We've got an integrator who is kitting out a lunar test site in an old lava tube for one customer, and they need a small two-wheeled rover whose wheels shrink for the ride in and grow again for driving. It travels in their carrier, in a round bay 230 mm in diameter and 950 mm long, closed by a shield that opens once the carrier has set down. Nobody can get to it down there, so it has to be ready to drive by itself when the shield opens. Outside the bay it must climb loose rock at 34 degrees and get over 200 mm steps, and do 0.5 m/s on the level. It will get knocked about.

The operator drives by radio and has to see ahead in the dark. On top of that it carries 0.5 kg of the customer's instruments. One person lifts it into the carrier, so keep it under 15 kg. We want an hour and a half of mixed driving on a charge, and charging without opening the body. The dust is as fine as flour and must stay out of the drives and electronics; it works in air, so forget vacuum. If power or radio drops on the slope it mustn't run away: creeping is fine, up to 50 mm/s. Anyone standing next to it must be able to stop it by hand.

We'll build about five a year. We have the usual prototype shop with machining, sheet metal, welding and printing, and suppliers nearby for castings, mouldings, springs, gears, rubber, heat treatment, plating and electronics.

## Design

**What the cave asks of each wheel**

I aim at 10 kg, but a first sum of the pieces gives about 11.5 kg, so with the payload I load everything at 12 kg, or 118 N.

- Slope: 118 × sin 34° / 2 × 0.25 m = 8.2 N m a wheel; about 8.5 with rolling loss.
- Step: with a 250 mm radius, the edge of a 200 mm step lies 245 mm ahead of the axle. Part of the weight goes to whatever reacts the torque, 0.57 m behind. T = 0.245 × (59 − T / 0.57) gives 10 N m; I take 11.
- Jolts: I take 10 g, which is 590 N a wheel.

**Growing from 230 mm with nobody there**

| Question | Option | At the brief's limits | Result |
|---|---|---|---|
| Wheel | Fixed, 230 mm | Radius 115 mm, step 200 mm | Cannot roll over it |
| Wheel | Hinged segments and an actuator | Pins in dust, a latch, power in a turning wheel | Rejected |
| Wheel | Spring strips woven between two hubs | Turn one hub to shrink it; let go and it opens | Chosen |
| Drive reaction | Weight hung below the axle | 118 N × 0.06 m = 7 N m, against 22 | Too weak |
| Drive reaction | Rigid tail | Needs a hinge and a latch to enter the bay | Rejected |
| Drive reaction | Tape-spring tail | Winds flat round the body, springs straight | Chosen |

The wheel is 500 mm over its cleats. The whole rover is 825 mm wide.

**Strips that coil without taking a set**

Each wheel has ten strips, 60 mm wide and 0.4 mm thick, of spring steel with a 1,567 MPa yield. Each is clamped in a grouser at its middle, and its ends run in as spokes to the two hubs. The hub slots flare on a 30 mm radius, so a strip coiled onto them bears 206,000 × 0.2 / 30.2 = 1,360 MPa there. A 0.5 mm strip would bear 1,700 and stay bent. The coiling rig stops at 410 degrees between the hubs.

Driving is the other load. At 14 N m, ten equal spokes carry 1.4 N m each, or 1.25 N m at the slot's mouth. On 60 × 0.4² / 6 = 1.6 mm³ that is 780 MPa, before the weight and any uneven share are added. Two things help:

- A 0.6 mm root leaf behind each driven spoke takes three quarters of that moment.
- Aramid cords from grouser to grouser stop the rim spreading, so the spokes share the load.

The load is never quite even. I estimate 1,110 MPa at the worst place at peak torque, still to be tested.

Forward torque must press the spokes onto their leaves. Both wheels are woven alike, so the right shaft drives its inner hub and the left shaft its outer one. Reverse torque winds the wheels in, so it is limited to 3.8 N m.

**A tail without a hinge**

Peak torque is 2 × 14 = 28 N m, which puts 28 / 0.57 = 49 N on the shoe and about 29 N m on the clamp. Three arched 0.4 mm leaves, two crown up and one crown down, should hold about 36 N m before they fold. A post carries the moment into the tray's walls. The shoe has a round nose and slides either way up.

**Drive line**

- Motor: a 24 V planetary gear motor rated at 15 N m, 156 to 1. The bridges limit it to 14 N m; the step needs 11.
- Key: 14 N m on a 12 mm shaft is 2,330 N, about 110 MPa on the 7075 spindle.
- Bearings: two 6005, 26 mm apart. The wheel's middle is 159 mm from the inner one, so a jolt puts 590 × 159 / 26 = 3.6 kN on the outer one, against about 6.5 kN static. The gearbox is spared this.
- Coupling: two M6 cross screws take 700 N each in shear at 14 N m. Undoing them frees the whole wheel.

The two drives lie end to end, 201 mm each, with 54 mm between them for the leads, which makes the body 456 mm long.

**A body that opens with the wheels on**

The body is an octagon, 132 mm across flats: a four-facet shell, a three-facet rear cover and a keel. Neither cover spans more than half the octagon, so each lifts off sideways. Foam rings seal the ends, lamps and camera; rubber lips seal the long seams; a lip seal with a dust lip closes each spindle.

The customer's instruments need threads of their own, and a hole right through the shell would let dust in. So four M3 clinch nuts with closed ends sit in its top facet, 40 by 26 mm apart, to the left of the tail, which winds over the middle. From 35 mm off the middle there is room for a box 180 mm long, 50 wide and 40 high: its edges reach √(106² + 25²) = 109 mm from the axle, and the bay has 115. A 10 g jolt on 0.5 kg is 49 N, which pulls 49 × 80 / 40 = 98 N on the outer two nuts.

**Pieces and how they are made**

At five rovers a year no dedicated tooling pays.

| Pieces | Material | Process | What it asks of the shape |
|---|---|---|---|
| Strips, root leaves | Spring steel | Laser cut hard | Flat blanks, dressed edges |
| Tail, tail leaves | Spring steel | Laser cut, rolled, stress relieved | One constant arch |
| Hubs | 6061 | Turned, milled, slit; keyed hubs broached | Slots open at both ends, spot faces for slanted holes |
| Wheel shafts | 6061 hexagon bar | Turned, milled | Steps falling toward the tip |
| Spindles | 7075 | Turned, slotted, ground, hard anodised | Groove for keyway run-out |
| Bearing housings, spacers | 6061 | Turned, milled | Both bearing seats in one bore |
| End and motor plates, tail post, jaws, core, frames, cleats | 6061 | Milled | Rounded pocket corners |
| Keel | 6061, 3 mm | Laser cut | Flat |
| Shell, rear cover, tray | 5052 | Laser cut, folded | Equal inside radii |
| Tail shoe, battery cradles | PA12 | Powder printed | Openings that let powder out |
| End caps | Stainless 303 | Turned | Round |
| Gaskets, pad; seam seals | Foam; EPDM | Cut from sheet; cut to length | Constant section |
| Controller board | FR4 | Four-layer board | Connectors at both ends |

Bought: gear motors, bearings, seals, bushes, encoders, lamps, camera, battery, buttons, charging socket, antenna, connectors, cords, keys, grommets, cable ties and fasteners.

**Wiring and stopping**

No cable crosses a turning joint. Motor leads run inside the tray and signal leads outside it. The stop button's closed contact lies in the return of the relay coils and of the gate that switches the motor rail. A press, a broken wire, a reset or lost power cuts the drives and shorts the motors, which brakes them. The board's program must do the same when radio drops.

**Assembly and service**

1. Build each spindle, housing, motor and end plate as one drive unit.
2. Fit lamps, camera, battery and board to the tray, then join the drives to it.
3. Weave each wheel on a ring jig, clamp its ends, tie the cords and coil it once behind a guard.
4. Fit post, keel, wheels, covers and tail.

**Check against the brief**

| Target | Verdict |
|---|---|
| Bay length 950 mm | Met: 825 mm |
| Bay diameter 230 mm | To be tested; I expect 228 mm coiled |
| Ready by itself | To be tested |
| 34° slope, 200 mm step | Torque met: 11 N m needed, 13.8 if it grows to 15 kg, 14 available. Grip not shown: on the slope the tail takes 29 of 98 N, so the wheels must pull 66 N on a load of 69. A longer tail or weight ahead of the axle must be worked out, then the cleats tested on loose rock and the step's edge |
| 0.5 m/s | To be tested: 120°/s × 0.25 m gives 0.52 at 22.2 V, but the wheel sags and the voltage falls as the pack empties. A loss of 5% misses it, so a faster gear must be weighed against torque |
| 0.5 kg instruments | Met: weight allowed for, and four sealed threads in the top of the shell, where a box 50 mm wide and 40 mm high still fits the bay |
| Under 15 kg | Met on the sum of the pieces, 11.5 kg, or 12 with the instruments, which leaves 3 kg for the brakes, the lock and the second lamp and camera; to be weighed |
| 1.5 hours | To be tested: 75 Wh allows 50 W on average |
| Charging while closed | Met with a short or angled plug: the socket in the left end plate has 53 mm between it and the wheel |
| Dust | To be tested |
| Knocks | Not shown: the bearings take the 10 g jolt, 3.6 of 6.5 kN, but the strips' stress under 590 N must be worked out |
| Creep under 50 mm/s | To be tested; estimate 30 |
| Radio, view in the dark | To be tested: the antenna sits beside the right wheel, and the lamps and camera look 15° upward, so their seats must tilt down unless beam and view still reach the floor ahead; missed going downhill tail first, when they face uphill, so a second lamp and camera must look out over the tail, and their place beside the battery and buttons is still to be found |
| Hand stop | Met on the level, by the stop button on the rear; missed on a slope, where it still creeps. Each motor needs a spring-applied brake that grips when the stop circuit opens; its room between the drives, and whether the wheels hold when it grips facing downhill, must be worked out |

Weak spots that stay open:

- It cannot back up a steep slope. In reverse, or facing downhill, the body swings over and the camera looks backward, so slopes are descended tail first. The customer must say whether the site allows that.
- Coiled strips and folded tail leaves work close to yield, at 1,360 and 1,470 of 1,567 MPa. Their set after a ride's time coiled must be measured; if they keep one, they need wider bends.
- A sudden release may overload gears and cords, so one at the speed of the carrier's own shield must be measured, behind a guard, before the first ride.
- The free hubs' bushes have no dust seals. They need them, as grit could keep a wheel from opening.
- A fall of several metres is beyond what the strips can absorb; I have yet to ask how far it could drop there.

One danger I don't accept: nothing holds the coiled wheels and tail between rig and bay, where they could spring open on whoever lifts the rover. They need a lock that is released from outside the bay, only once the shield is closed, and never left on for the ride. I must still check that it fits, with 1 mm all round the wheels, and that the carrier has an opening to reach it through.

I haven't yet drawn the brakes, the lock, the second lamp and camera or the bushes' seals in the model that follows. It isn't released until all four are in.

design.py (build123d, millimetres) builds the pieces and their assembly, and ends with product, the parts list, where each made piece names the folder of its shop programs. Its other words: bodies: what moves as one, the first standing still; joins: how the copies of a body hold; joints: a tree, each at 0 in the pose drawn; flexible: thin and springy; rolls: how it runs on the floor; springs: their two ends; cables: drawn only; order: each copy with the way it comes from, and how far; show: about six seconds of the product at work; along: threaded on before the wire is fixed; flexes: a piece that bends as the hinge; in_place: wound, tied or threaded where it sits; yearly: how many are made in a year; spec: the ratings, loads, sizes and flows of such a product; drives: what moves each axis; tools: tool points with their payload. Part 1 of 3:

FILE: design.py
"""Two-wheeled lunar rover with woven spring-steel wheels that coil for transport."""
from math import asin, atan2, cos, degrees, hypot, radians, sin, sqrt, tan

from build123d import *


CLEAR = {3: 3.4, 4: 4.5, 5: 5.5, 6: 6.6}  # clearance holes, ISO 273 medium
COARSE = {3: 0.5, 4: 0.7, 5: 0.8, 6: 1}  # ISO 261 pitches
SINK_D, SINK_ANGLE = 11.2, 90  # countersink for ISO 10642 M5
LEAD_IN = 0.5
UP = (Align.CENTER, Align.CENTER, Align.MIN)
DOWN = (Align.CENTER, Align.CENTER, Align.MAX)

# Body: four facets of shell, three of rear cover, and the keel as the eighth
BODY_L, BODY_FLATS = 456, 132
BODY_PITCH = 15  # lamps above the horizon, resting on the tail
SHELL_T, SHELL_BEND_R, SEAM = 1.2, 1.5, 0.3
SHELL_FACETS, REAR_FACETS = range(-2, 2), range(-1, 2)  # counted from the front facet and from the rear one
FACET_TURN = 45
OPENING_D, LAMP_X = 29, 120
SHELL_SCREW_PITCH, SHELL_SCREW_IN = 36, 6
KEEL_T, KEEL_W, KEEL_CHAMFER = 3, 53, 0.4
BUTTON_HOLE, BUTTON_X = 16.2, 148  # power and stop, in the rear facet, clear of wheels and tail
INSTRUMENT_X, INSTRUMENT_PITCH, INSTRUMENT_NUT_L = -65, (40, 26), 8.7  # closed nuts in the top facet, clear of the wound tail; parts on the board below them stay under 10 high
END_X = BODY_L / 2
INNER_FLATS = BODY_FLATS - 2 * SHELL_T
FACET_HALF = INNER_FLATS / 2 * tan(radians(FACET_TURN / 2))

# Dust seals
GASKET_D, GASKET_T = 36, 3  # foam round each opening, which a lamp or the camera squeezes to 2.2
LIP_LEG, LIP_WALL, LIP_BEAD = 7, 1.5, (2, 0.3)  # rubber behind each long seam; its bead's width, and how far the cover presses it back
RIM_SEAT, RIM_SQUEEZE = 2.4, 1  # a foam ring lies in a rebate of each end plate; covers, keel and the ends of the seam seals press it back by 30 per cent

# End plate
END_FLATS, END_T, END_FLOOR, END_CORNER_R = INNER_FLATS - 0.2, 13, 5, 3
END_POCKET_FLATS, END_POCKET_R = 104, 6
EDGE_TAP_L, EDGE_DRILL_L = 8.5, 10  # M4 in the edges of end plate, motor plate and tail post
PANEL_HOLE, PANEL_ANGLE = 12.2, 135  # the socket or the antenna
PANEL_RADIUS, PANEL_ROOM = 49, 23

# Bearing housing and spindle
BEARING_BORE, BEARING_D, BEARING_W, BEARING_RING_D = 25, 47, 12, 32  # 6005-2RS
SEAL_D, SEAL_W = 40, 7  # DIN 3760 AS 25 x 40 x 7
HOUSING_L, HOUSING_FLATS, FLANGE_D, FLANGE_T, WAIST_D, NOSE_D = 50, 58, 78, 8, 60, 50
NOSE_PLAY, LIP_D, LIP_T, BEARING_DEPTH = 0.04, 34, 1, 41
FLANGE_PCD = 68
COLLAR_D, COLLAR_L, RING_STOP_D = 30, 14, 31.5
RING_D, RING_W, RING_PLAY = 40, 10, 0.03  # encoder ring, bonded
READER_FLAT, READER_FLAT_W, READER_PITCH = 25.5, 12, 24
READER_WINDOW, READER_WINDOW_R, READER_FOOT = (14, 8), 3, 4
SPACER_D, SPACER_BORE, SPACER_WINDOW = 46.9, 42, (15, 9)
PRESS = 0.01  # k5 seats
SPINDLE_L, SPINDLE_END_D = 98, 22
SPINDLE_BORE, SPINDLE_BORE_L, SPINDLE_DRILL, SPINDLE_DRILL_L = 12.02, 27, 11.8, 29
KEYWAY_PLAY, RELIEF_D, RELIEF_Z, RELIEF_W = 0.02, 16, 25, 3.15  # the keyway runs out in a groove
STUB_D, STUB_L, STUB_PLAY = 20, 38, 0.02
SEAL_LEAD = (1.25, 2.5)  # radial and axial, for the seal's lips and the inner bearing; the land runs 1.8 past the dust lip
COUPLING_SCREWS = (10, 28)  # from the spindle's shoulder

# Planetary gear motor 42 mm, three stages, and its plate
GEAR_D, GEAR_L, CAN_D, CAN_L = 42, 70, 35, 71
MOTOR_SHAFT_D, MOTOR_SHAFT_L, SHAFT_COLLAR = 12, 29, (16, 3)  # the collar lies between the gear's output bearings
KEY_B, KEY_H, KEY_L, KEY_CHAMFER, KEY_T1, KEY_T2, KEY_Z = 4, 4, 20, 0.2, 2.5, 1.8, 16  # DIN 6885 A, its keyways, and its middle from the gear's face
BOSS_D, BOSS_H, BOSS_PLAY, MOTOR_PCD, MOTOR_TAP_L, TERMINAL_Y = 28, 2, 0.1, 35, 8, 12
PLATE_SIDE, PLATE_T, PLATE_FLOOR, PLATE_CORNER = 70, 10, 4, 5
PLATE_ROOM_D, SPIGOT_H, SPIGOT_FLOAT = 43, 2.9, 0.3
TRAY_SCREW_PITCH = 24

# Stations along the axle, from the middle of the body
SEAM_SEAL_X = END_X - END_T + RIM_SQUEEZE
HOUSING_X = END_X - HOUSING_L
MOTOR_X = HOUSING_X - PLATE_T
SPINDLE_X = MOTOR_X + BOSS_H + 1
OUTER_BEARING_X = HOUSING_X + BEARING_DEPTH - BEARING_W
COLLAR_X = OUTER_BEARING_X - COLLAR_L
INNER_BEARING_X = COLLAR_X - BEARING_W
RING_X = COLLAR_X + (COLLAR_L - RING_W) / 2
READER_X = COLLAR_X + COLLAR_L / 2
SHAFT_X = SPINDLE_X + SPINDLE_L - STUB_L
WHEEL_X = 346

# Wheel
STRIPS = 10
GROUSER_ANGLES = (35, 31)
RIM_R = 228
STRIP_T, STRIP_W, LANE_GAP = 0.4, 60, 4
STRIP_ARCS, SPOKE_R, STRIP_LAND = ((140, 34), (85, 80), (130, 30)), 200, 1  # radius and angle of rim, shoulder and spoke
STEP_END, BAND_X, BAND_L, NECK_W, NECK_R = 30, 10, 8, 3, 1
CROSS_BAR, PAD_X = (-20, -10), (16, 24)  # from and to; a longer or thicker pad would overbend the coiled strips
FRAME_T, FRAME_CORNER_R = 4, 2
SLIT_W, SLIT_DEPTH, SIDE_BAR = STRIP_W + 1, 1.5, 4
CORD_D, CORD_BEND_R, KNOT_D = 1.2, 1, 3  # from grouser to grouser, under the gap between the lanes
CORD_HOLE, CORD_MOUTH, CORD_X, CORD_Y = 1.5, 2, 22, 0.3  # at each end of a frame's middle bar
CLEAT_W, CLEAT_H, CLEAT_T, CLEAT_FOOT, CLEAT_FOOT_T, CLEAT_ROOT_R, CLEAT_CORNER_R = 48, 20, 2.5, 15, 2, 1.5, 3
CLEAT_X, CLEAT_SCREW_X, CLEAT_SCREW_PITCH = 29, 20, 27
HUB_D, HUB_L, HUB_GAP = 72, 34, 1
HUB_NOSE_D, HUB_NOSE_BORE, SHAFT_NECK_D = 47, 25, 24  # a ribbed nose carries the slots on to the strips' outer edges
SLOT_W, SLOT_R, STRIP_END_R = 0.5, 15.4, 15.5
FLARE_FROM, FLARE_R = 24, 30  # a slot opens like a trumpet, and a spoke that lies on its wall bears 1360 MPa
ROOT_LEAF_T, ROOT_LEAF_R, ROOT_LEAF_TIP, ROOT_LEAF_CORNER_R = 0.6, 60, 24, 4  # behind each driven spoke; its tip stays inside the coiled strips
ANCHOR_R, ANCHOR_Z = 19, (7, 19)
ANCHOR_ANGLE, ANCHOR_LEAN = 35, 25  # to the strip, and toward the nose: a straight driver passes between two spokes and out of the wheel's side
ANCHOR_D, ANCHOR_L, DOG_D, DOG_L = 4, 16, 2.5, 2  # ISO 4028
ANCHOR_TAP, ANCHOR_DRILL = 1.5, -1  # where thread and hole end, along the screw from the strip's middle
SPOT_D, SPOT_RISE = 6, 0.8  # a ball-milled spot face, centred on each screw's axis so far outside the drum: the drill starts square at its bottom
EYE_D, EYE_SHIFT = 3.5, 1.3  # for a dog, and how far from where the screw's axis crosses the strip
HUB_POCKET, HUB_POCKET_R, HUB_POCKET_DEPTH = ((18, 0), (30, -3.7), (30, 3.7)), 3.2, 5
SQUARE, SQUARE_PILOT, SQUARE_PLAY, SQUARE_CORNER_D = 17, 17.5, 0.06, 22
TIP_D, TIP_PLAY, END_FLOAT = 16, 0.04, 0.4
BUSH_D, BUSH_OVERSIZE, BUSH_L, BUSH_FLANGE_D, BUSH_FLANGE_T = 18, 0.08, 12, 24, 1
JOURNAL_D, LEFT_BUSH_D, LEFT_BUSH_L, LEFT_FLANGE_D, LEFT_FLANGE_T, FLANGE_ROOM_D = 20, 23, 16.5, 30, 1.5, 31  # the left free hub's bushes pass over the square
HEX_FLATS, HEX_BORE_L, COUPLING_SEAT, COUPLING_SEAT_D = 41, 40, 14, 11
HEX_DRILL, HEX_DRILL_L = 18, 41
CAP_D, CAP_T, CAP_CHAMFER, CAP_TAP_L, CAP_DRILL_L = 24, 4, 1, 14, 17
LANE_Y = (LANE_GAP + STRIP_W) / 2
FRAME_HALF = LANE_Y + SLIT_W / 2 + SIDE_BAR
WINDOW_X, WINDOW_L = (PAD_X[0] + CROSS_BAR[1]) / 2, PAD_X[0] - CROSS_BAR[1]
HUB_TOP = (LANE_GAP - HUB_GAP) / 2 + STRIP_W
HUB_SEAT_Z = WHEEL_X - HUB_GAP / 2 - HUB_L - SHAFT_X
HEX_L = HUB_SEAT_Z + HUB_L - HUB_TOP - LEFT_FLANGE_T - END_FLOAT
SQUARE_L = HUB_L - 0.5
LEFT_SQUARE_Z = HUB_SEAT_Z + HUB_L + HUB_GAP
SHAFT_L = LEFT_SQUARE_Z + HUB_L + BUSH_FLANGE_T + END_FLOAT
ANCHOR_WAY = Vector(1, 0, 0).rotate(Axis.Z, -ANCHOR_ANGLE).rotate(Axis.Y, -ANCHOR_LEAN)
ANCHOR_PLAN = Vector(ANCHOR_WAY.X, ANCHOR_WAY.Y).normalized()
ANCHOR_ENTRY = (sqrt((HUB_D / 2) ** 2 - (ANCHOR_R * ANCHOR_PLAN.Y) ** 2) - ANCHOR_R * ANCHOR_PLAN.X) / ANCHOR_WAY.dot(ANCHOR_PLAN)  # where a screw's axis leaves the drum
ANCHOR_THREAD_L = ANCHOR_L - DOG_L - (ANCHOR_D - DOG_D) / 2
ANCHOR_HEAD = (STRIP_T + ANCHOR_D * cos(radians(ANCHOR_ANGLE))) / 2 / sin(radians(ANCHOR_ANGLE)) + ANCHOR_THREAD_L  # the shoulder behind the dog bears on the strip
EYES = [(ANCHOR_R + EYE_SHIFT * cos(radians(ANCHOR_LEAN)), HUB_GAP / 2 + z + EYE_SHIFT * sin(radians(ANCHOR_LEAN))) for z in ANCHOR_Z]
CLEAT_TOP = RIM_R + STRIP_T + CLEAT_H
COIL_RANGE = 410  # hub against hub, until the wheel just enters the carrier's bay of 230; the coiling rig stops there, as tighter coiling sets the strips

# Tail: three tape springs of the wheels' strip, two crown up and one crown down, with no hinge. It is stiff to 36 N m going forward and to 21 the other way up;
# beyond that it folds, and springs straight again. Pinched flat, it winds once round the body inside the coiled wheels' 230, where the carrier's shield holds it.
# Each leaf is stress relieved after rolling, so that a fold leaves no set
LEAF_R, LEAF_ARC, LEAF_GAP = 40, 80, 1  # flattened a leaf bears 1030 MPa, and 1470 in a fold; the gap lies between the upper and lower edges
TAIL_FOLD_Y, TAIL_FOLD = 125, 105  # from the clamp's middle to the first of the three folds that take it round the body, and each fold's angle
TAIL_Y, TAIL_SCREW_PITCH = -9, 12  # the middle of its clamp
JAW_W, JAW_L, JAW_H, JAW_GAP = 56, 30, 13.5, 2  # each from the tail's middle plane
CORE_W, CORE_HOLE_D, CORE_HOLE_PITCH = 48, 12, 21
SHOE_L, SHOE_W, SHOE_NOSE_R, SHOE_WALL, SHOE_PLAY = 56, 58, 13.5, 2.5, 0.3
SHOE_GRIP, LEAF_GRIP, LEAF_ROOM = 50, 30, 2  # the top leaf is screwed in; the others slide back by up to 5 as the tail is wound
SHOE_SCREW_Y, SHOE_SCREW_D, SHOE_SCREW_L, SHOE_PILOT, SHOE_HOLE, SHOE_SEAT = 41, 3.5, 13, 2.8, 3.8, (7.5, 0.5)  # from the shoe's mouth
LEAF_CENTRE = LEAF_GAP / 2 - LEAF_R * cos(radians(LEAF_ARC / 2))
POST_T, POST_FOOT, POST_TOP, POST_ARM, POST_SCREW_Z = 10, 40, -22, 13, -28
POST_KNEE, POST_FLOOR, POST_R, POST_TAP_L, POST_DRILL_L = -45, -46, 8, 12, 14.5
KEEL_OUT = END_FLATS / 2 + KEEL_T

# Tray and what it carries
TRAY_T, TRAY_BEND_R, TRAY_INNER, TRAY_LEG = 1.5, 1.5, PLATE_SIDE + 0.2, 34
TRAY_HALF = HOUSING_X - 1
TRAY_SCREW_X = MOTOR_X + PLATE_T / 2
TRAY_OUT = TRAY_INNER / 2 + TRAY_T
TRAY_WINDOW, TRAY_WINDOW_R = (32, 32), 4  # behind each button
LIGHTENING, LIGHTENING_TOP_X, LIGHTENING_FRONT_X = (48, 36), 31, 60  # windows under the board and between the pods
CLINCH_HOLE, STANDOFF_H = 4.2, 8
GROMMET_HOLE, GROMMET_BORE, GROMMET_D, GROMMET_LIP, GROMMET_AT = 16, 12, 21, 2, (124, 17)  # passes a motor's plug
TIE_W, TIE_T, TIE_LOOP, TIE_HEAD, TIE_RISE = 2.5, 1, 7, (5, 4.7, 3.6), 1
TIE_HOLE, TIE_PITCH, END_TIE_X, MOTOR_TIE_X = 4, 8, 150, 74
POD_D, POD_L, POD_EARS, POD_SCREW_PITCH, GLASS_D, GLASS_T = 34, 26, (56, 10, 3), 46, 30, 2  # lamps and camera
BATTERY = (205, 43, 21)
PAD, PAD_SQUEEZE = (190, 34, 3), 1
CRADLE_L, CRADLE_WALL, CRADLE_PLAY, CRADLE_FLANGE, CRADLE_NOTCH = 30, 2, 0.3, 3, 14
CRADLE_SCREW_X, CRADLE_SCREW_PITCH, CRADLE_W = 88, 56, 66
BOARD, BOARD_CORNER_R, BOARD_HOLE_D = (170, 66, 1.6), 2, 3.2
BOARD_SCREWS = [(x, y) for x in (-62, 0, 62) for y in (-26, 26)]
BOARD_Z = TRAY_INNER / 2 + STANDOFF_H
SERIES = {"VH": (3.96, 15, 8.5), "XH": (2.5, 11.5, 6.1), "PH": (2, 7.6, 4.8)}  # JST, side entry: pitch, depth, height
SERIES_AMPS, SOCKET_ENDS = {"VH": 10, "XH": 3, "PH": 2}, {"VH": 0, "XH": 2.4, "PH": 1.9}  # a socket is so much wider than its ways
PLUG_KINDS = {  # series and ways
    "Battery": ("VH", 3), "Motor": ("VH", 2), "Signal": ("XH", 4), "Trio": ("XH", 3), "Pair": ("XH", 2), "Small signal": ("PH", 4), "Small trio": ("PH", 3), "Small pair": ("PH", 2)}
CONNECTORS = {kind: (ways, *SERIES[series]) for kind, (series, ways) in PLUG_KINDS.items()}
PLUG_OUT = 4
PIN_SETBACK, PIN_HOLE = {"VH": 14, "XH": 9.2, "PH": 6.25}, 1.7  # pins behind each mouth; holes of the VH pins
PORTS = {  # connector, end of the board, y; only ports with the same pin-out share a connector, so no lead fits where it would do harm
    "battery": ("Battery", -1, 25.5), "left motor": ("Motor", -1, 14), "right motor": ("Motor", 1, 14),
    "left encoder": ("Signal", -1, -6.5), "right encoder": ("Signal", 1, 1), "camera": ("Small signal", 1, -25.5),
    "left lamp": ("Small pair", -1, -27), "right lamp": ("Small pair", 1, -14), "power": ("Small trio", -1, -18), "stop": ("Trio", 1, 25.5), "charge": ("Pair", -1, 4.7)}
PINS = {  # nets from pin 1 on; plus on a motor's A drives its wheel forward; the buttons' middle ways stay empty
    "battery": ["NTC", "GND", "VBAT"], "left motor": ["LEFT_A", "LEFT_B"], "right motor": ["RIGHT_A", "RIGHT_B"],
    "left encoder": ["+3V3", "GND", "ENC_LA", "ENC_LB"], "right encoder": ["+3V3", "GND", "ENC_RA", "ENC_RB"], "camera": ["+5V", "GND", "CAM_RX", "CAM_TX"],
    "left lamp": ["+24V", "LAMPS"], "right lamp": ["+24V", "LAMPS"], "power": ["POWER", None, "GND"], "stop": ["STOP_A", None, "STOP_B"], "charge": ["CHARGE", "GND"]}
RADIO_AT = (30, -8)  # the radio module's middle, on the board

# Power button, as sold
BUTTON_BARREL = 16  # barrel thread, major diameter
BUTTON_HEAD = 18  # head diameter
BUTTON_HEAD_H = 2  # head height
BUTTON_BUTTON = 12  # button diameter
BUTTON_RAISE = 0.3  # how far the button stands above the head
BUTTON_TRAVEL = 2.5  # button travel
BUTTON_THREAD_L = 15  # threaded length behind the panel's front
BUTTON_DEPTH = 26  # depth behind the panel's front, without the tabs
BUTTON_TABS = {"opens": -4, "common": 0, "closes": 4}  # the changeover contact's tabs, by what a press does
BUTTON_TAB_L = 7  # tab length
BUTTON_NUT = 18  # nut across flats
BUTTON_PANEL = 2  # panel thickness for which the nut is drawn

# Emergency stop button, as sold
STOP_D, STOP_THREAD_L = 16, 9.5  # threaded body
STOP_COLLAR, STOP_COLLAR_H = 20, 5
STOP_HEAD, STOP_HEAD_H, STOP_STEM = 30, 14, 13
STOP_RISE, STOP_TRAVEL = 27, 4  # the head's top above the panel, and its travel to the latch
STOP_NUT, STOP_NUT_H, STOP_PANEL = 20, 4, 2  # fixing ring, and the panel thickness for which it is drawn
STOP_COUPLING_H, STOP_DEEP = 6, 28  # the contact block's coupling, and its depth behind the panel's front
STOP_BLOCK, STOP_BLOCK_PITCH, STOP_TAB, STOP_TAB_PITCH = (8.5, 17.8), 8.8, (2.8, 0.5, 6), 13.3

# Charging socket, as sold
JACK_PIN = 2.45  # centre pin
JACK_MOUTH = 6.3  # opening for the plug
JACK_FLANGE = 13.8  # flange diameter
JACK_FLANGE_H = 2  # flange height
JACK_NECK = 12  # major diameter of the neck's thread
JACK_FLATS = 11  # across the neck's two flats
JACK_LEN = 14  # neck length behind the panel's front
JACK_DEEP = 10  # depth that the plug enters
JACK_PANEL = 2  # panel thickness as drawn
JACK_NUT = 14  # nut, across flats
JACK_NUT_H = 4.3  # nut height
JACK_TAGS = [[0, 0], [0, -4], [0, 4]]  # solder tags, as [x, y]: centre pin, sleeve, switch
JACK_TAG = [2.2, 0.4, 4.5]  # tag: width, thickness, length
JACK_CAP, JACK_CAP_T, JACK_CAP_PLUG = 15, 2, 4  # rubber dust cap, and how far it plugs the mouth
JACK_STRAP, JACK_STRAP_T = (12, 5), 0.8  # its strap, whose eye seals the flange

AXLE_Z = hypot(CLEAT_TOP, CLEAT_X)  # the cleats' tips roll on the floor; the wheels are drawn round, without their sag
TAIL_REACH = (AXLE_Z - SHOE_NOSE_R - (KEEL_OUT + JAW_H) * cos(radians(BODY_PITCH))) / sin(radians(BODY_PITCH))  # to the middle of the shoe's nose, which rests on the floor
SHOE_Y = TAIL_REACH - SHOE_L - TAIL_Y  # from the clamp's middle


# Curves of strip, shell and tray: runs are straight lengths and (inner radius, angle) bends, positive to the right.

def walk(start, heading, runs, thickness):
    """Place and heading of a sheet's mid-line after each run."""
    x, y = start
    stations = [(x, y, heading)]
    for run in runs:
        if isinstance(run, tuple):
            radius, angle = run
            reach, way = 2 * (radius + thickness / 2) * abs(sin(radians(angle / 2))), heading - angle / 2
            heading -= angle
        else:
            reach, way = run, heading
        x, y = x + reach * cos(radians(way)), y + reach * sin(radians(way))
        stations.append((x, y, heading))
    return stations


def band(start, heading, runs, thickness):
    """The section of a sheet that follows the runs."""
    stations = walk(start, heading, runs, thickness)
    sides = [[(x - off * sin(radians(h)), y + off * cos(radians(h))) for x, y, h in stations] for off in (thickness / 2, -thickness / 2)]
    with BuildSketch() as section:
        with BuildLine():
            for side in sides:
                for run, a, b, (_, _, h) in zip(runs, side, side[1:], stations):
                    if isinstance(run, tuple):
                        TangentArc(a, b, tangent=(cos(radians(h)), sin(radians(h))))
                    else:
                        Line(a, b)
            Line(sides[0][0], sides[1][0])
            Line(sides[0][-1], sides[1][-1])
        make_face()
    return section.sketch


def strip_runs():
    """Half a strip from its flat middle to its end in a hub slot, and that slot's angle from the grouser."""
    runs = [run for arc in STRIP_ARCS for run in (arc, STRIP_LAND)]
    x, y, heading = walk((STEP_END, RIM_R + STRIP_T / 2), 0, runs, STRIP_T)[-1]
    radius = SPOKE_R + STRIP_T / 2
    cx, cy = x + radius * sin(radians(heading)), y - radius * cos(radians(heading))
    root = degrees(atan2(cx, cy) + asin(radius / hypot(cx, cy)))  # the last bend ends pointing at the axle
    return [*runs, (SPOKE_R, 90 + root + heading), sqrt(cx ** 2 + cy ** 2 - radius ** 2) - STRIP_END_R], root


def cover_runs(facets):
    """A cover's facets and bends; its free edges stop short of the body's corners."""
    setback = SHELL_BEND_R * tan(radians(FACET_TURN / 2))
    bend, inner, outer = (SHELL_BEND_R, FACET_TURN), 2 * (FACET_HALF - setback), 2 * FACET_HALF - setback - SEAM
    return [outer, *[bend, inner] * (len(facets) - 2), bend, outer]


STRIP_RUNS, ROOT_ANGLE = strip_runs()
TRAY_FLAT_LEG = TRAY_LEG + TRAY_INNER / 2 - TRAY_BEND_R
TRAY_RUNS = [TRAY_FLAT_LEG, (TRAY_BEND_R, 90), TRAY_INNER - 2 * TRAY_BEND_R, (TRAY_BEND_R, 90), TRAY_FLAT_LEG]
CLEAT_SCREWS = [(s * CLEAT_SCREW_X, s * LANE_Y + y) for s in (1, -1) for y in (-CLEAT_SCREW_PITCH / 2, CLEAT_SCREW_PITCH / 2)]
CORD_HOLES = [(CORD_X, CORD_Y), (-CORD_X, -CORD_Y)]
SHELL_SCREWS = [(x, y) for x in (SHELL_SCREW_IN - END_X, END_X - SHELL_SCREW_IN) for y in (-SHELL_SCREW_PITCH / 2, SHELL_SCREW_PITCH / 2)]
TRAY_TOP_SCREWS = [(x, y) for x in (-TRAY_SCREW_X, TRAY_SCREW_X) for y in (-TRAY_SCREW_PITCH / 2, TRAY_SCREW_PITCH / 2)]
TRAY_SIDE_SCREWS = [(-TRAY_SCREW_X, 0), (TRAY_SCREW_X, 0)]
POST_SCREWS = {2: [(0, POST_SCREW_Z)], -2: [(0, -POST_SCREW_Z)]}  # in the front wall and in the rear one
JAW_SCREWS = [(0, -TAIL_SCREW_PITCH / 2), (0, TAIL_SCREW_PITCH / 2)]
TAIL_SCREWS = [(x, y - TAIL_Y) for x, y in JAW_SCREWS]  # on the keel, seen from below
OPENINGS, BUTTONS = [(x, 0) for x in (-LAMP_X, 0, LAMP_X)], [(-BUTTON_X, 0), (BUTTON_X, 0)]
INSTRUMENT_HOLES = [(INSTRUMENT_X + s * INSTRUMENT_PITCH[0] / 2, t * INSTRUMENT_PITCH[1] / 2) for s in (-1, 1) for t in (-1, 1)]
POD_SCREWS = [(x + dx, 0) for x, _ in OPENINGS for dx in (-POD_SCREW_PITCH / 2, POD_SCREW_PITCH / 2)]
CRADLE_SCREWS = [(x, y) for x in (-CRADLE_SCREW_X, CRADLE_SCREW_X) for y in (-CRADLE_SCREW_PITCH / 2, CRADLE_SCREW_PITCH / 2)]
GROMMETS = [(-GROMMET_AT[0], GROMMET_AT[1]), GROMMET_AT]
END_TIES, MOTOR_TIES = [(-END_TIE_X, 0), (END_TIE_X, 0)], [(-MOTOR_TIE_X, GROMMET_AT[1]), (MOTOR_TIE_X, GROMMET_AT[1])]
TIE_HOLES = [(x, y + dy) for x, y in END_TIES + MOTOR_TIES for dy in (-TIE_PITCH / 2, TIE_PITCH / 2)]


def facet(number, radius):
    """A plane on a facet of the body, looking outward: 0 is the top, 2 the front, 4 the keel, -2 the rear."""
    return Plane.XY.rotated((number * FACET_TURN, 0, 0)).offset(radius)


def radial(angle, radius, z):
    """A plane that looks outward from the z axis."""
    way = Vector(1, 0, 0).rotate(Axis.Z, angle)
    return Plane(way * radius + Vector(0, 0, z), x_dir=(0, 0, 1), z_dir=way)


def anchors():
    """Where each anchor screw crosses its strip, looking toward its head."""
    return [Plane(Rot(0, 0, k * 360 / STRIPS) * Plane((ANCHOR_R, 0, z), z_dir=ANCHOR_WAY).location) for k in range(STRIPS) for z in ANCHOR_Z]


def end_plate_taps():
    return [radial(k * FACET_TURN, END_FLATS / 2, END_T - SHELL_SCREW_IN).location * Pos(0, y) for k in range(8) for y in (-SHELL_SCREW_PITCH / 2, SHELL_SCREW_PITCH / 2)]


def motor_plate_taps():
    top, sides = radial(90, PLATE_SIDE / 2, PLATE_T / 2), [radial(a, PLATE_SIDE / 2, PLATE_T / 2) for a in (0, 180)]
    return [*(top.location * Pos(0, y) for y in (-TRAY_SCREW_PITCH / 2, TRAY_SCREW_PITCH / 2)), *(side.location for side in sides)]


def post_side_taps():
    return [Plane((0, way * PLATE_SIDE / 2, POST_SCREW_Z), z_dir=(0, way, 0)).location for way in (-1, 1)]


def post_foot_taps():
    return [facet(4, END_FLATS / 2).location * Pos(x, y) for x, y in TAIL_SCREWS]


def half_section(points):
    """A closed outline of (radius, z) points, to revolve."""
    with BuildSketch(Plane.XZ) as section:
        with BuildLine():
            Polyline(*points, close=True)
        make_face()
    return section.sketch


# Wheel pieces. On a grouser x runs round the rim, y along the axle and z outward.

def strip_step():
    """The flat middle of a strip, where it changes lanes."""
    with BuildSketch() as step:
        corners = [(BAND_X, NECK_W / 2), (BAND_X, FRAME_HALF), (BAND_X + BAND_L, FRAME_HALF), (BAND_X + BAND_L, LANE_GAP / 2 + STRIP_W),
                   (STEP_END, LANE_GAP / 2 + STRIP_W), (STEP_END, LANE_GAP / 2), (BAND_X + BAND_L + LANE_GAP, LANE_GAP / 2), (BAND_X + BAND_L, -NECK_W / 2)]
        Polygon(*corners[::-1], *[(-x, -y) for x, y in corners[::-1]], align=None)
        fillet(step.vertices().filter_by(lambda v: abs(v.X) < BAND_X + BAND_L + 0.1), NECK_R)
        with Locations(*CLEAT_SCREWS):
            Circle(CLEAR[3] / 2, mode=Mode.SUBTRACT)
    return step.sketch


def make_strip():
    """Cut flat from hardened strip; it takes this curve, elastically, when it is woven in."""
    root = Plane((0, 0, -RIM_R), x_dir=(sin(radians(ROOT_ANGLE)), 0, cos(radians(ROOT_ANGLE))), z_dir=(-cos(radians(ROOT_ANGLE)), 0, sin(radians(ROOT_ANGLE))))
    curve, step = band((STEP_END, STRIP_T / 2), 0, STRIP_RUNS, STRIP_T), strip_step()
    with BuildPart() as half:
        with BuildSketch(Plane.XZ.offset(-LANE_GAP / 2)):
            add(curve)
        extrude(amount=-STRIP_W)
        with BuildSketch(root):
            with Locations(*EYES):
                Circle(EYE_D / 2)
        extrude(amount=STRIP_T, both=True, mode=Mode.SUBTRACT)
    with BuildPart() as strip:
        extrude(step, amount=STRIP_T, dir=(0, 0, 1))
        add([half.part, half.part.rotate(Axis.Z, 180)])
    return strip.part


def root_leaf_outline():
    """x runs outward from the axle, y along it from the wheel's middle."""
    with BuildSketch() as outline:
        Polygon((STRIP_END_R, LANE_Y + STRIP_W / 2), (STRIP_END_R, LANE_Y - STRIP_W / 2),
                (ROOT_LEAF_R, LANE_Y - ROOT_LEAF_TIP / 2), (ROOT_LEAF_R, LANE_Y + ROOT_LEAF_TIP / 2), align=None)
        fillet(outline.vertices().group_by(Axis.X)[-1], ROOT_LEAF_CORNER_R)
        with Locations(*EYES):
            Circle(EYE_D / 2, mode=Mode.SUBTRACT)
    return outline.sketch


def make_root_leaf():
    """A second ply in each slot of the keyed hub. Going forward presses the spoke onto it, and coiling lifts the spoke off it"""
    outline = root_leaf_outline()
    with BuildPart() as leaf:
        extrude(outline, amount=ROOT_LEAF_T, dir=(0, 0, 1))
    return leaf.part


def frame_corners():
    back, front = CROSS_BAR[0], PAD_X[1]
    corners = [(front, -NECK_W / 2), (front, FRAME_HALF), (back, FRAME_HALF), (back, NECK_W / 2)]
    return [*corners, *[(-x, -y) for x, y in corners]]


def frame_outline():
    with BuildSketch() as outline:
        Polygon(*frame_corners(), align=None)
        fillet(outline.vertices(), FRAME_CORNER_R)
    return outline.sketch


def make_grouser_frame():
    """The inner half of a grouser: in each lane a pad for its own strip, and a slit for its neighbour's."""
    outline = frame_outline()
    with BuildPart() as frame:
        extrude(outline, amount=-FRAME_T, dir=(0, 0, 1))
        with BuildSketch():
            with Locations((WINDOW_X, LANE_Y), (-WINDOW_X, -LANE_Y)):
                RectangleRounded(WINDOW_L, SLIT_W, FRAME_CORNER_R)
        extrude(amount=-FRAME_T, mode=Mode.SUBTRACT)
        with BuildSketch():
            with Locations((-STEP_END / 2, LANE_Y), (STEP_END / 2, -LANE_Y)):
                Rectangle(STEP_END, SLIT_W)
        extrude(amount=-SLIT_DEPTH, mode=Mode.SUBTRACT)
        with Locations(*CLEAT_SCREWS):
            Hole(3 / 2)
        with Locations(*[Location((x, y, -FRAME_T), (180, 0, 0)) for x, y in CORD_HOLES]):
            CounterSinkHole(CORD_HOLE / 2, CORD_MOUTH / 2, counter_sink_angle=SINK_ANGLE)
    return frame.part


def make_rim_cord():
    """Knotted through one frame and the next. It keeps them from spreading, so that all spokes share the load, and hangs slack in the coiled wheel"""
    next_frame = Pos(0, 0, -RIM_R) * Rot(0, 360 / STRIPS, 0) * Pos(0, 0, RIM_R)
    knot, bend = sqrt(KNOT_D ** 2 - CORD_HOLE ** 2) / 2, -FRAME_T - CORD_D / 2
    corners = [*[Vector(CORD_X, CORD_Y, z) for z in (knot, bend)], *[(next_frame * Pos(-CORD_X, -CORD_Y, z)).position for z in (bend, knot)]]
    with BuildPart() as cord:
        with BuildLine():
            FilletPolyline(*corners, radius=CORD_BEND_R)
        with BuildSketch(Plane(corners[0])):
            Circle(CORD_D / 2)
        sweep()
        with Locations(corners[0], corners[-1]):
            Sphere(KNOT_D / 2)
    return cord.part


def make_cleat():
    """The outer half of a grouser, one for each lane. The blade's back lies on x = 0."""
    with BuildPart() as cleat:
        with BuildSketch(Plane.XZ) as section:
            Polygon((0, 0), (0, CLEAT_H), (-CLEAT_T, CLEAT_H), (-CLEAT_T, CLEAT_FOOT_T), (-CLEAT_FOOT, CLEAT_FOOT_T), (-CLEAT_FOOT, 0), align=None)
            fillet(section.vertices().sort_by_distance((-CLEAT_T, CLEAT_FOOT_T, 0))[0], CLEAT_ROOT_R)
        extrude(amount=CLEAT_W / 2, both=True)
        fillet(cleat.edges().filter_by(Axis.X).group_by(Axis.Z)[-1], CLEAT_CORNER_R)
        with Locations((CLEAT_SCREW_X - CLEAT_X, 0, CLEAT_FOOT_T)), GridLocations(0, CLEAT_SCREW_PITCH, 1, 2):
            Hole(CLEAR[3] / 2, CLEAT_FOOT_T)
    return cleat.part


def hub_pocket():
    with BuildSketch() as pocket:
        Polygon(*HUB_POCKET, align=None)
        offset(amount=HUB_POCKET_R)
    return pocket.sketch


def hub_slot(leaf):
    """Along x. Two anchor screws clamp the strip, and any leaf behind it, on the wall at +y, with their dogs in the eyes."""
    width, middle = SLOT_W + leaf, (STRIP_T + leaf - SLOT_W) / 2
    with BuildSketch() as slot:
        with Locations((SLOT_R, middle)):
            Rectangle(HUB_D / 2 - SLOT_R, width, align=(Align.MIN, Align.CENTER))
        with Locations((FLARE_FROM, middle)):
            Rectangle(HUB_D / 2 - FLARE_FROM, FLARE_R / 2, align=(Align.MIN, Align.CENTER))
            with GridLocations(0, 2 * FLARE_R + width, 1, 2):
                Circle(FLARE_R, mode=Mode.SUBTRACT)
    return slot.sketch


def hub_outlines(bore, nose_bore, recess):
    """Radius and z, from the nose's end: the outside, and the bore."""
    nose, drum, mouth, seat = HUB_NOSE_D / 2, HUB_D / 2, nose_bore / 2, bore / 2
    shoulder = [(mouth, HUB_L), (seat + LEAD_IN, HUB_L), (seat, HUB_L - LEAD_IN)] if mouth > seat else []
    room = [(FLANGE_ROOM_D / 2, recess), (FLANGE_ROOM_D / 2, 0)] if recess else []
    return ([(nose - LEAD_IN, HUB_TOP), (nose, HUB_TOP - LEAD_IN), (nose, HUB_L), (drum - LEAD_IN, HUB_L), (drum, HUB_L - LEAD_IN), (drum, LEAD_IN), (drum - LEAD_IN, 0)],
            [(mouth + LEAD_IN, HUB_TOP), (mouth, HUB_TOP - LEAD_IN), *shoulder, (seat, recess + LEAD_IN), (seat + LEAD_IN, recess), *room])


def slotted_hub(bore, nose_bore=HUB_NOSE_BORE, recess=0, leaf=0):
    """z = 0 faces the other hub."""
    outside, inside = hub_outlines(bore, nose_bore, recess)
    turned, pocket, slot = half_section([*outside, *inside[::-1]]), hub_pocket(), hub_slot(leaf)
    with BuildPart() as hub:
        revolve(turned, Axis.Z)
        for floor, depth in ((HUB_POCKET_DEPTH, -HUB_POCKET_DEPTH), (HUB_L - HUB_POCKET_DEPTH, HUB_TOP)):
            with BuildSketch(Plane.XY.offset(floor)):
                with PolarLocations(0, STRIPS, 180 / STRIPS):
                    add(pocket)
            extrude(amount=depth, mode=Mode.SUBTRACT)
        with Locations(*[plane.offset(ANCHOR_ENTRY + SPOT_RISE) for plane in anchors()]):
            Sphere(SPOT_D / 2, mode=Mode.SUBTRACT)
        with Locations(*[plane.offset(ANCHOR_TAP) for plane in anchors()]):
            Cylinder(ANCHOR_D / 2, HUB_D / 2, align=UP, mode=Mode.SUBTRACT)
        with Locations(*[plane.offset(ANCHOR_DRILL) for plane in anchors()]):
            Cylinder((ANCHOR_D - COARSE[ANCHOR_D]) / 2, ANCHOR_L, align=UP, mode=Mode.SUBTRACT)
        with BuildSketch():
            with PolarLocations(0, STRIPS):
                add(slot)
        extrude(amount=HUB_TOP, mode=Mode.SUBTRACT)
    return hub.part


def make_keyed_hub():
    blank = slotted_hub(SQUARE_PILOT, leaf=ROOT_LEAF_T)
    with BuildPart() as hub:
        add(blank)
        Box(SQUARE, SQUARE, HUB_L, align=UP, mode=Mode.SUBTRACT)
    return hub.part


def make_free_hub():
    return slotted_hub(BUSH_D)


def make_left_free_hub():
    return slotted_hub(LEFT_BUSH_D, LEFT_BUSH_D, LEFT_FLANGE_T - HUB_GAP)


def hexagon_outline():
    """Radius and z of what is turned; the corners are bevelled at 30 degrees."""
    flat, corner = HEX_FLATS / 2 - LEAD_IN, HEX_FLATS / 2 + 4
    bevel = (corner - flat) * tan(radians(30))
    return [(flat, 0), (corner, bevel), (corner, HEX_L - bevel), (flat, HEX_L)]


def wheel_shaft_outline():
    tip, square_end = (TIP_D - TIP_PLAY) / 2, HUB_SEAT_Z + SQUARE_L
    return [*hexagon_outline(), (SHAFT_NECK_D / 2, HEX_L), (SHAFT_NECK_D / 2, HUB_SEAT_Z), (SQUARE_CORNER_D / 2, HUB_SEAT_Z), (SQUARE_CORNER_D / 2, square_end - 1),
            (SQUARE_CORNER_D / 2 - 1, square_end), (tip, square_end), (tip, SHAFT_L - LEAD_IN), (tip - LEAD_IN, SHAFT_L)]


def left_shaft_outline():
    journal, end = (JOURNAL_D - TIP_PLAY) / 2, LEFT_SQUARE_Z + SQUARE_L
    return [*hexagon_outline(), (journal, HEX_L), (journal, end - 1), (journal - 1, end)]


def squared_shaft(outline, square_z):
    """Hexagon, a square for the keyed hub and a round for the free hub; z = 0 meets the spindle's shoulder."""
    length = outline[-1][1]
    turned = half_section([(0, 0), *outline, (0, length)])
    with BuildPart() as shaft:
        with BuildSketch():
            RegularPolygon(HEX_FLATS / 2, 6, major_radius=False)
        extrude(amount=length)
        revolve(turned, Axis.Z, mode=Mode.INTERSECT)
        with BuildSketch(Plane.XY.offset(square_z)):
            Circle(HEX_FLATS)
            Rectangle(SQUARE - SQUARE_PLAY, SQUARE - SQUARE_PLAY, mode=Mode.SUBTRACT)
        extrude(amount=SQUARE_L, mode=Mode.SUBTRACT)
        Cylinder(HEX_DRILL / 2, HEX_DRILL_L, align=UP, mode=Mode.SUBTRACT)
        Cylinder(STUB_D / 2, HEX_BORE_L, align=UP, mode=Mode.SUBTRACT)
        Cone(STUB_D / 2 + LEAD_IN, STUB_D / 2, LEAD_IN, align=UP, mode=Mode.SUBTRACT)
        with Locations(*[radial(90, HEX_FLATS / 2, z) for z in COUPLING_SCREWS]):
            CounterBoreHole(CLEAR[6] / 2, COUPLING_SEAT_D / 2, HEX_FLATS / 2 - COUPLING_SEAT, HEX_FLATS / 2)
        with Locations((0, 0, length)):
            Hole(5 / 2, CAP_TAP_L)
            Hole((5 - COARSE[5]) / 2, CAP_DRILL_L)
    return shaft.part


def make_wheel_shaft():
    """On the right it drives the inner hub."""
    return squared_shaft(wheel_shaft_outline(), HUB_SEAT_Z)


def make_left_wheel_shaft():
    """The wheels are woven alike, so on the left it drives the outer hub: going forward then presses both wheels open"""
    return squared_shaft(left_shaft_outline(), LEFT_SQUARE_Z)


def make_end_cap():
    with BuildPart() as cap:
        Cylinder(CAP_D / 2, CAP_T, align=UP)
        chamfer(cap.edges().sort_by(Axis.Z)[-1], CAP_CHAMFER)
        with Locations((0, 0, CAP_T)):
            CounterSinkHole(CLEAR[5] / 2, SINK_D / 2, counter_sink_angle=SINK_ANGLE)
    return cap.part


# Drive pieces, with z pointing out along the axle

def spindle_outline():
    """Radius and z, from the motor's end to the stub's."""
    seat, land, stub = (BEARING_BORE + PRESS) / 2, BEARING_BORE / 2 - 0.025, (STUB_D - STUB_PLAY) / 2
    inner, collar, stop, outer, shoulder = (x - SPINDLE_X for x in (INNER_BEARING_X, COLLAR_X, RING_X + RING_W, OUTER_BEARING_X, SHAFT_X))
    end, ring = SPINDLE_END_D / 2, (COLLAR_D - RING_PLAY) / 2
    return [(end - LEAD_IN, 0), (end, LEAD_IN), (end, inner - SEAL_LEAD[1]), (seat, inner), (seat, collar), (ring - LEAD_IN, collar), (ring, collar + LEAD_IN), (ring, stop),
            (RING_STOP_D / 2, stop), (RING_STOP_D / 2, outer), (seat, outer), (seat, outer + BEARING_W), (land, outer + BEARING_W + 1), (land, shoulder - SEAL_LEAD[1]),
            (land - SEAL_LEAD[0], shoulder), (stub, shoulder), (stub, SPINDLE_L - 1), (stub - 1, SPINDLE_L)]


def make_spindle():
    turned = half_section([(0, 0), *spindle_outline(), (0, SPINDLE_L)])
    with BuildPart() as spindle:
        revolve(turned, Axis.Z)
        Cylinder(SPINDLE_DRILL / 2, SPINDLE_DRILL_L, align=UP, mode=Mode.SUBTRACT)
        Cylinder(SPINDLE_BORE / 2, SPINDLE_BORE_L, align=UP, mode=Mode.SUBTRACT)
        Cone(SPINDLE_BORE / 2 + LEAD_IN, SPINDLE_BORE / 2, LEAD_IN, align=UP, mode=Mode.SUBTRACT)
        with Locations((0, 0, RELIEF_Z)):
            Cylinder(RELIEF_D / 2, RELIEF_W, align=UP, mode=Mode.SUBTRACT)
        Box(MOTOR_SHAFT_D / 2 + KEY_T2, KEY_B + KEYWAY_PLAY, RELIEF_Z, align=(Align.MIN, Align.CENTER, Align.MIN), mode=Mode.SUBTRACT)
        with Locations(*[radial(90, 0, SPINDLE_L - STUB_L + z) for z in COUPLING_SCREWS]):
            Cylinder(6 / 2, 2 * STUB_D, mode=Mode.SUBTRACT)
    return spindle.part


def housing_outlines():
    """Radius and z, from the motor's end: the outside up to the nose, the nose, and the bore."""
    seat, flange, waist, nose, back = (BEARING_D + PRESS) / 2, FLANGE_D / 2, WAIST_D / 2, (NOSE_D - NOSE_PLAY) / 2, HOUSING_L - END_FLOOR
    return ([(flange - LEAD_IN, 0), (flange, LEAD_IN), (flange, FLANGE_T), (waist, FLANGE_T), (waist, back - FLANGE_T), (flange, back - FLANGE_T)],
            [(flange, back - LEAD_IN), (flange - LEAD_IN, back), (nose, back), (nose, HOUSING_L - LEAD_IN), (nose - LEAD_IN, HOUSING_L)],
            [(seat + LEAD_IN, 0), (seat, LEAD_IN), (seat, BEARING_DEPTH), (SEAL_D / 2 + LEAD_IN, BEARING_DEPTH), (SEAL_D / 2, BEARING_DEPTH + LEAD_IN),
             (SEAL_D / 2, HOUSING_L - LIP_T), (LIP_D / 2, HOUSING_L - LIP_T), (LIP_D / 2, HOUSING_L)])

def make_bearing_housing():
    outside, nose, bore = housing_outlines()
    turned = half_section([*outside, *nose, *bore[::-1]])
    reader = radial(90, READER_FLAT, READER_X - HOUSING_X)
    with BuildPart() as housing:
        revolve(turned, Axis.Z)
        Box(HOUSING_FLATS, HOUSING_FLATS, HOUSING_L, align=UP, mode=Mode.INTERSECT)
        with PolarLocations(FLANGE_PCD / 2, 4, 45):
            Hole(5 / 2)
        with BuildSketch(reader):
            Rectangle(READER_FLAT_W, WAIST_D)
        extrude(amount=WAIST_D / 2, mode=Mode.SUBTRACT)
        with BuildSketch(reader):
            RectangleRounded(*READER_WINDOW[::-1], READER_WINDOW_R)
            with GridLocations(0, READER_PITCH, 1, 2):
                Circle(3 / 2)
        extrude(amount=-READER_FLAT, mode=Mode.SUBTRACT)
    return housing.part


def make_bearing_spacer():
    """Lies between the outer rings; the encoder's reader looks through it and keeps it from turning."""
    with BuildPart() as spacer:
        Cylinder(SPACER_D / 2, COLLAR_L, align=UP)
        chamfer(spacer.edges().filter_by(GeomType.CIRCLE), LEAD_IN)
        Hole(SPACER_BORE / 2)
        with BuildSketch(radial(90, 0, COLLAR_L / 2)):
            RectangleRounded(*SPACER_WINDOW[::-1], READER_WINDOW_R)
        extrude(amount=SPACER_D, mode=Mode.SUBTRACT)
    return spacer.part


def motor_plate_outline():
    with BuildSketch() as outline:
        Rectangle(PLATE_SIDE, PLATE_SIDE)
        chamfer(outline.vertices(), PLATE_CORNER)
    return outline.sketch


def make_motor_plate():
    """Its spigot shuts the bearings in and floats in their bore, so that the motor centres itself by its shaft."""
    outline = motor_plate_outline()
    with BuildPart() as plate:
        extrude(outline, amount=PLATE_T)
        with Locations((0, 0, PLATE_T)):
            Cylinder((BEARING_D - SPIGOT_FLOAT) / 2, SPIGOT_H, align=UP)
        chamfer(plate.edges().sort_by(Axis.Z)[-1], LEAD_IN)
        with BuildSketch(Plane.XY.offset(PLATE_FLOOR)):
            Circle(PLATE_ROOM_D / 2)
        extrude(amount=PLATE_T, mode=Mode.SUBTRACT)
        Hole((BOSS_D + BOSS_PLAY) / 2)
        chamfer(plate.faces().sort_by(Axis.Z)[0].inner_wires()[0].edges(), LEAD_IN)
        for circle, screw in ((MOTOR_PCD, 4), (FLANGE_PCD, 5)):
            with PolarLocations(circle / 2, 4, 45):
                Hole(CLEAR[screw] / 2)
        with Locations(*motor_plate_taps()):
            Hole(4 / 2, EDGE_TAP_L)
            Hole((4 - COARSE[4]) / 2, EDGE_DRILL_L)
    return plate.part


# Body pieces

def octagon(flats, corner_r):
    with BuildSketch() as outline:
        RegularPolygon(flats / 2, 8, major_radius=False, rotation=FACET_TURN / 2)
        fillet(outline.vertices(), corner_r)
    return outline.sketch


def end_plate_outline():
    return octagon(END_FLATS, END_CORNER_R)


def gasket_seat():
    return octagon(END_FLATS - 2 * RIM_SEAT, END_CORNER_R)


def end_plate_pocket():
    with BuildSketch() as pocket:
        RegularPolygon(END_POCKET_FLATS / 2, 8, major_radius=False, rotation=FACET_TURN / 2)
        fillet(pocket.vertices(), END_POCKET_R)
        with PolarLocations(PANEL_RADIUS, 4, PANEL_ANGLE):  # room for a socket spanner
            Circle(PANEL_ROOM / 2)
    return pocket.sketch


def make_end_plate():
    """z = 0 is the rim's inner face."""
    outline, seat, pocket = end_plate_outline(), gasket_seat(), end_plate_pocket()
    with BuildPart() as plate:
        extrude(outline, amount=END_T)
        chamfer(plate.faces().sort_by(Axis.Z)[-1].edges(), LEAD_IN)
        with BuildSketch():
            Circle(END_FLATS)
            add(seat, mode=Mode.SUBTRACT)
        extrude(amount=GASKET_T, mode=Mode.SUBTRACT)
        extrude(pocket, amount=END_T - END_FLOOR, dir=(0, 0, 1), mode=Mode.SUBTRACT)
        with Locations((0, 0, END_T)):
            Hole(NOSE_D / 2)
            with PolarLocations(FLANGE_PCD / 2, 4, 45):
                Hole(CLEAR[5] / 2)
            with PolarLocations(PANEL_RADIUS, 1, PANEL_ANGLE):
                Hole(PANEL_HOLE / 2)
        with Locations((0, 0, END_T - END_FLOOR)):
            Cone(NOSE_D / 2 + LEAD_IN, NOSE_D / 2, LEAD_IN, align=UP, mode=Mode.SUBTRACT)
        with Locations(*end_plate_taps()):
            Hole(4 / 2, EDGE_TAP_L)
            Hole((4 - COARSE[4]) / 2, EDGE_DRILL_L)
    return plate.part


def make_end_gasket():
    """Drawn at its free size. It lies inboard of the covers' screws, and shuts the plate's rim, its corners and the ends of the seams"""
    outline, seat = octagon(INNER_FLATS + 2 * RIM_SQUEEZE, SHELL_BEND_R + RIM_SQUEEZE), gasket_seat()
    with BuildPart() as gasket:
        with BuildSketch():
            add(outline)
            add(seat, mode=Mode.SUBTRACT)
        extrude(amount=GASKET_T)
    return gasket.part


def cover(facets, diameter, places):
    """Spans 180 degrees at most, so that it lifts off with the wheels on. Its openings are in the facet that looks along z."""
    start = Vector(SEAM - FACET_HALF, (INNER_FLATS + SHELL_T) / 2).rotate(Axis.Z, facets[-1] * FACET_TURN)
    section = band((start.X, start.Y), facets[-1] * FACET_TURN, cover_runs(facets), SHELL_T)
    with BuildPart() as sheet:
        with BuildSketch(Plane.YZ):
            add(section)
        extrude(amount=END_X, both=True)
        with Locations(*[facet(k, BODY_FLATS / 2) for k in facets]), Locations(*SHELL_SCREWS):
            Hole(CLEAR[4] / 2, SHELL_T)
        with Locations(facet(0, BODY_FLATS / 2)), Locations(*places):
            Hole(diameter / 2, SHELL_T)
    return sheet.part


def make_shell():
    """Over board, lamps and camera."""
    sheet = cover(SHELL_FACETS, OPENING_D, OPENINGS)
    with BuildPart() as shell:
        add(sheet)
        with Locations(facet(SHELL_FACETS[0], BODY_FLATS / 2)), Locations(*INSTRUMENT_HOLES):  # in the top facet
            Hole(CLINCH_HOLE / 2, SHELL_T)
    return shell.part


def make_rear_cover():
    """Over the battery; it carries both buttons."""
    return cover(REAR_FACETS, BUTTON_HOLE, BUTTONS)


def make_pod_gasket():
    return ring(OPENING_D, GASKET_D, GASKET_T)


def seam_seal_outline():
    """y and z from the inside corner of a seam: the foot is bonded behind one facet, and the lip bears on the next."""
    wide, high = LIP_BEAD
    lip = [(LIP_LEG - wide - 2 * high, 0), (LIP_LEG - wide - high, high), (LIP_LEG - high, high), (LIP_LEG, 0), (LIP_LEG, -LIP_WALL)]
    return [(-LIP_LEG, 0), (0, 0), *[tuple(Vector(*point).rotate(Axis.Z, -FACET_TURN))[:2] for point in lip],
            (-LIP_WALL * tan(radians(FACET_TURN / 2)), -LIP_WALL), (-LIP_LEG, -LIP_WALL)]


def make_seam_seal():
    with BuildPart() as seal:
        with BuildSketch(Plane.YZ):
            Polygon(*seam_seal_outline()[::-1], align=None)
        extrude(amount=SEAM_SEAL_X, both=True)
    return seal.part


def make_keel():
    with BuildPart() as keel:
        Box(BODY_L, KEEL_W, KEEL_T, align=UP)
        chamfer(keel.faces().sort_by(Axis.Z)[-1].edges(), KEEL_CHAMFER)
        with Locations(*SHELL_SCREWS):
            Hole(CLEAR[4] / 2)
        with Locations(*TAIL_SCREWS):
            Hole(CLEAR[5] / 2)
    return keel.part


def tail_post_outline():
    """A fork between the tray's walls, whose foot stands on the keel between its seals."""
    side, foot, arm = PLATE_SIDE / 2, POST_FOOT / 2, PLATE_SIDE / 2 - POST_ARM
    half = [(foot, -END_FLATS / 2), (foot, POST_KNEE - side + foot), (side, POST_KNEE), (side, POST_TOP), (arm, POST_TOP), (arm, POST_FLOOR)]
    with BuildSketch(Plane.YZ) as outline:
        Polygon(*half, *[(-y, z) for y, z in half[::-1]], align=None)
        fillet(outline.vertices().filter_by(lambda v: (v.Y == POST_FLOOR or v.Y == half[1][1])), POST_R)
    return outline.sketch


def make_tail_post():
    """Takes the tail's moment into the tray's walls, so that the keel doesn't twist"""
    outline = tail_post_outline()
    with BuildPart() as post:
        extrude(outline, amount=POST_T / 2, both=True)
        for size, places, tap, drill in ((4, post_side_taps(), EDGE_TAP_L, EDGE_DRILL_L), (5, post_foot_taps(), POST_TAP_L, POST_DRILL_L)):
            with Locations(*places):
                Hole(size / 2, tap)
                Hole((size - COARSE[size]) / 2, drill)
    return post.part


def leaf_section(radius, thickness=STRIP_T, angle=LEAF_ARC):
    """An arch about the upper leaves' centre, with that inner radius."""
    edge = Vector(0, radius + thickness / 2).rotate(Axis.Z, angle / 2)
    return band((edge.X, LEAF_CENTRE + edge.Y), angle / 2, [(radius, angle)], thickness)


def lens(radius, width):
    """What lies between an arch about the upper leaves' centre and its mirror image."""
    with BuildSketch() as section:
        Rectangle(width, 2 * radius)
        for centre in (LEAF_CENTRE, -LEAF_CENTRE):
            with Locations((0, centre)):
                Circle(radius, mode=Mode.INTERSECT)
    return section.sketch


TOP_LEAF = (LEAF_R + STRIP_T, SHOE_Y + SHOE_GRIP, [(CLEAR[5], JAW_SCREWS), (SHOE_HOLE, [(0, SHOE_Y + SHOE_SCREW_Y)])])
SLIDING_LEAF = (LEAF_R, SHOE_Y + LEAF_GRIP, [(CLEAR[5], JAW_SCREWS)])


def leaf(radius, end, holes):
    """The tail's pieces have their origin in the middle of its clamp, and y along it."""
    section = leaf_section(radius)
    with BuildPart() as tape:
        with BuildSketch(Plane.XZ.offset(JAW_L / 2)):
            add(section)
        extrude(amount=-JAW_L / 2 - end)
        for diameter, places in holes:
            with Locations((0, 0, JAW_H)), Locations(*places):
                Hole(diameter / 2, JAW_H)
    return tape.part


def make_tail():
    return leaf(*TOP_LEAF)


def make_tail_leaf():
    return leaf(*SLIDING_LEAF)


def tail_jaw_outline():
    with BuildSketch(Plane.XZ) as outline:
        with Locations((0, JAW_H)):
            Rectangle(JAW_W, JAW_H - JAW_GAP / 2, align=(Align.CENTER, Align.MAX))
        with Locations((0, LEAF_CENTRE)):
            Circle(LEAF_R + 2 * STRIP_T, mode=Mode.SUBTRACT)
    return outline.sketch


def make_tail_jaw():
    """Two of them squeeze the leaves on the core, so that these keep their arch at the root."""
    outline = tail_jaw_outline()
    with BuildPart() as jaw:
        extrude(outline, amount=JAW_L / 2, both=True)
        with Locations(*JAW_SCREWS):
            Hole(CLEAR[5] / 2)
    return jaw.part


def tail_core_outline():
    section = lens(LEAF_R, CORE_W)
    with BuildSketch(Plane.XZ) as outline:
        add(section)
        with GridLocations(CORE_HOLE_PITCH, 0, 2, 1):
            Circle(CORE_HOLE_D / 2, mode=Mode.SUBTRACT)
    return outline.sketch


def make_tail_core():
    outline = tail_core_outline()
    with BuildPart() as core:
        extrude(outline, amount=JAW_L / 2, both=True)
        with Locations(*JAW_SCREWS):
            Hole(CLEAR[5] / 2)
    return core.part


def make_tail_shoe():
    """Slides on its round nose, forward or backward and either way up; a hollow tongue keeps the leaves arched. The origin lies in the middle of its mouth."""
    outside, room = lens(SHOE_NOSE_R - LEAF_CENTRE, SHOE_W), lens(LEAF_R + 2 * STRIP_T + SHOE_PLAY, SHOE_W - 2 * SHOE_WALL)
    tongue, hollow = lens(LEAF_R - SHOE_PLAY, CORE_W), lens(LEAF_R - SHOE_WALL, CORE_W - 4 * SHOE_WALL)
    slit = leaf_section(LEAF_R + STRIP_T, SLOT_W, LEAF_ARC + 1)
    with BuildPart() as shoe:
        with BuildSketch(Plane.XZ.offset(-SHOE_L)):
            add(outside)
            split(bisect_by=Plane.XZ, keep=Keep.BOTTOM)
        revolve(axis=Axis((0, SHOE_L, 0), (-1, 0, 0)), revolution_arc=180)
        for section, depth, mode in ((outside, SHOE_L, Mode.ADD), (room, LEAF_GRIP + LEAF_ROOM, Mode.SUBTRACT), (tongue, LEAF_GRIP + LEAF_ROOM, Mode.ADD),
                                     (hollow, LEAF_GRIP, Mode.SUBTRACT), (slit, SHOE_GRIP + SHOE_PLAY, Mode.SUBTRACT)):
            with BuildSketch(Plane.XZ):
                add(section)
            extrude(amount=-depth, mode=mode)
        with Locations((0, SHOE_SCREW_Y, SHOE_NOSE_R)):
            CounterBoreHole(SHOE_HOLE / 2, SHOE_SEAT[0] / 2, SHOE_SEAT[1], SHOE_NOSE_R - LEAF_CENTRE - LEAF_R)
            Hole(SHOE_PILOT / 2, SHOE_SCREW_L + 2)
    return shoe.part


TRAY_HOLES = {  # facet: diameter and places
    0: [(CLEAR[4], TRAY_TOP_SCREWS), (CLINCH_HOLE, BOARD_SCREWS), (GROMMET_HOLE, GROMMETS), (TIE_HOLE, TIE_HOLES)],
    2: [(CLEAR[4], TRAY_SIDE_SCREWS + POST_SCREWS[2]), (CLINCH_HOLE, POD_SCREWS)],
    -2: [(CLEAR[4], TRAY_SIDE_SCREWS + POST_SCREWS[-2]), (CLINCH_HOLE, CRADLE_SCREWS)]}
TRAY_WINDOWS = {  # facet: size and places
    0: (LIGHTENING, [(-LIGHTENING_TOP_X, 0), (LIGHTENING_TOP_X, 0)]), 2: (LIGHTENING, [(-LIGHTENING_FRONT_X, 0), (LIGHTENING_FRONT_X, 0)]), -2: (TRAY_WINDOW, BUTTONS)}


def make_tray():
    """Lies over both motors: lamps and camera in front, board on top, battery behind"""
    section = band((-(TRAY_INNER + TRAY_T) / 2, -TRAY_LEG), 90, TRAY_RUNS, TRAY_T)
    with BuildPart() as tray:
        with BuildSketch(Plane.YZ):
            add(section)
        extrude(amount=TRAY_HALF, both=True)
        for number, holes in TRAY_HOLES.items():
            for diameter, places in holes:
                with Locations(facet(number, TRAY_OUT)), Locations(*places):
                    Hole(diameter / 2, TRAY_T)
        for number, (size, places) in TRAY_WINDOWS.items():
            with BuildSketch(facet(number, TRAY_OUT)):
                with Locations(*places):
                    RectangleRounded(*size, TRAY_WINDOW_R)
            extrude(amount=-TRAY_T, mode=Mode.SUBTRACT)
    return tray.part
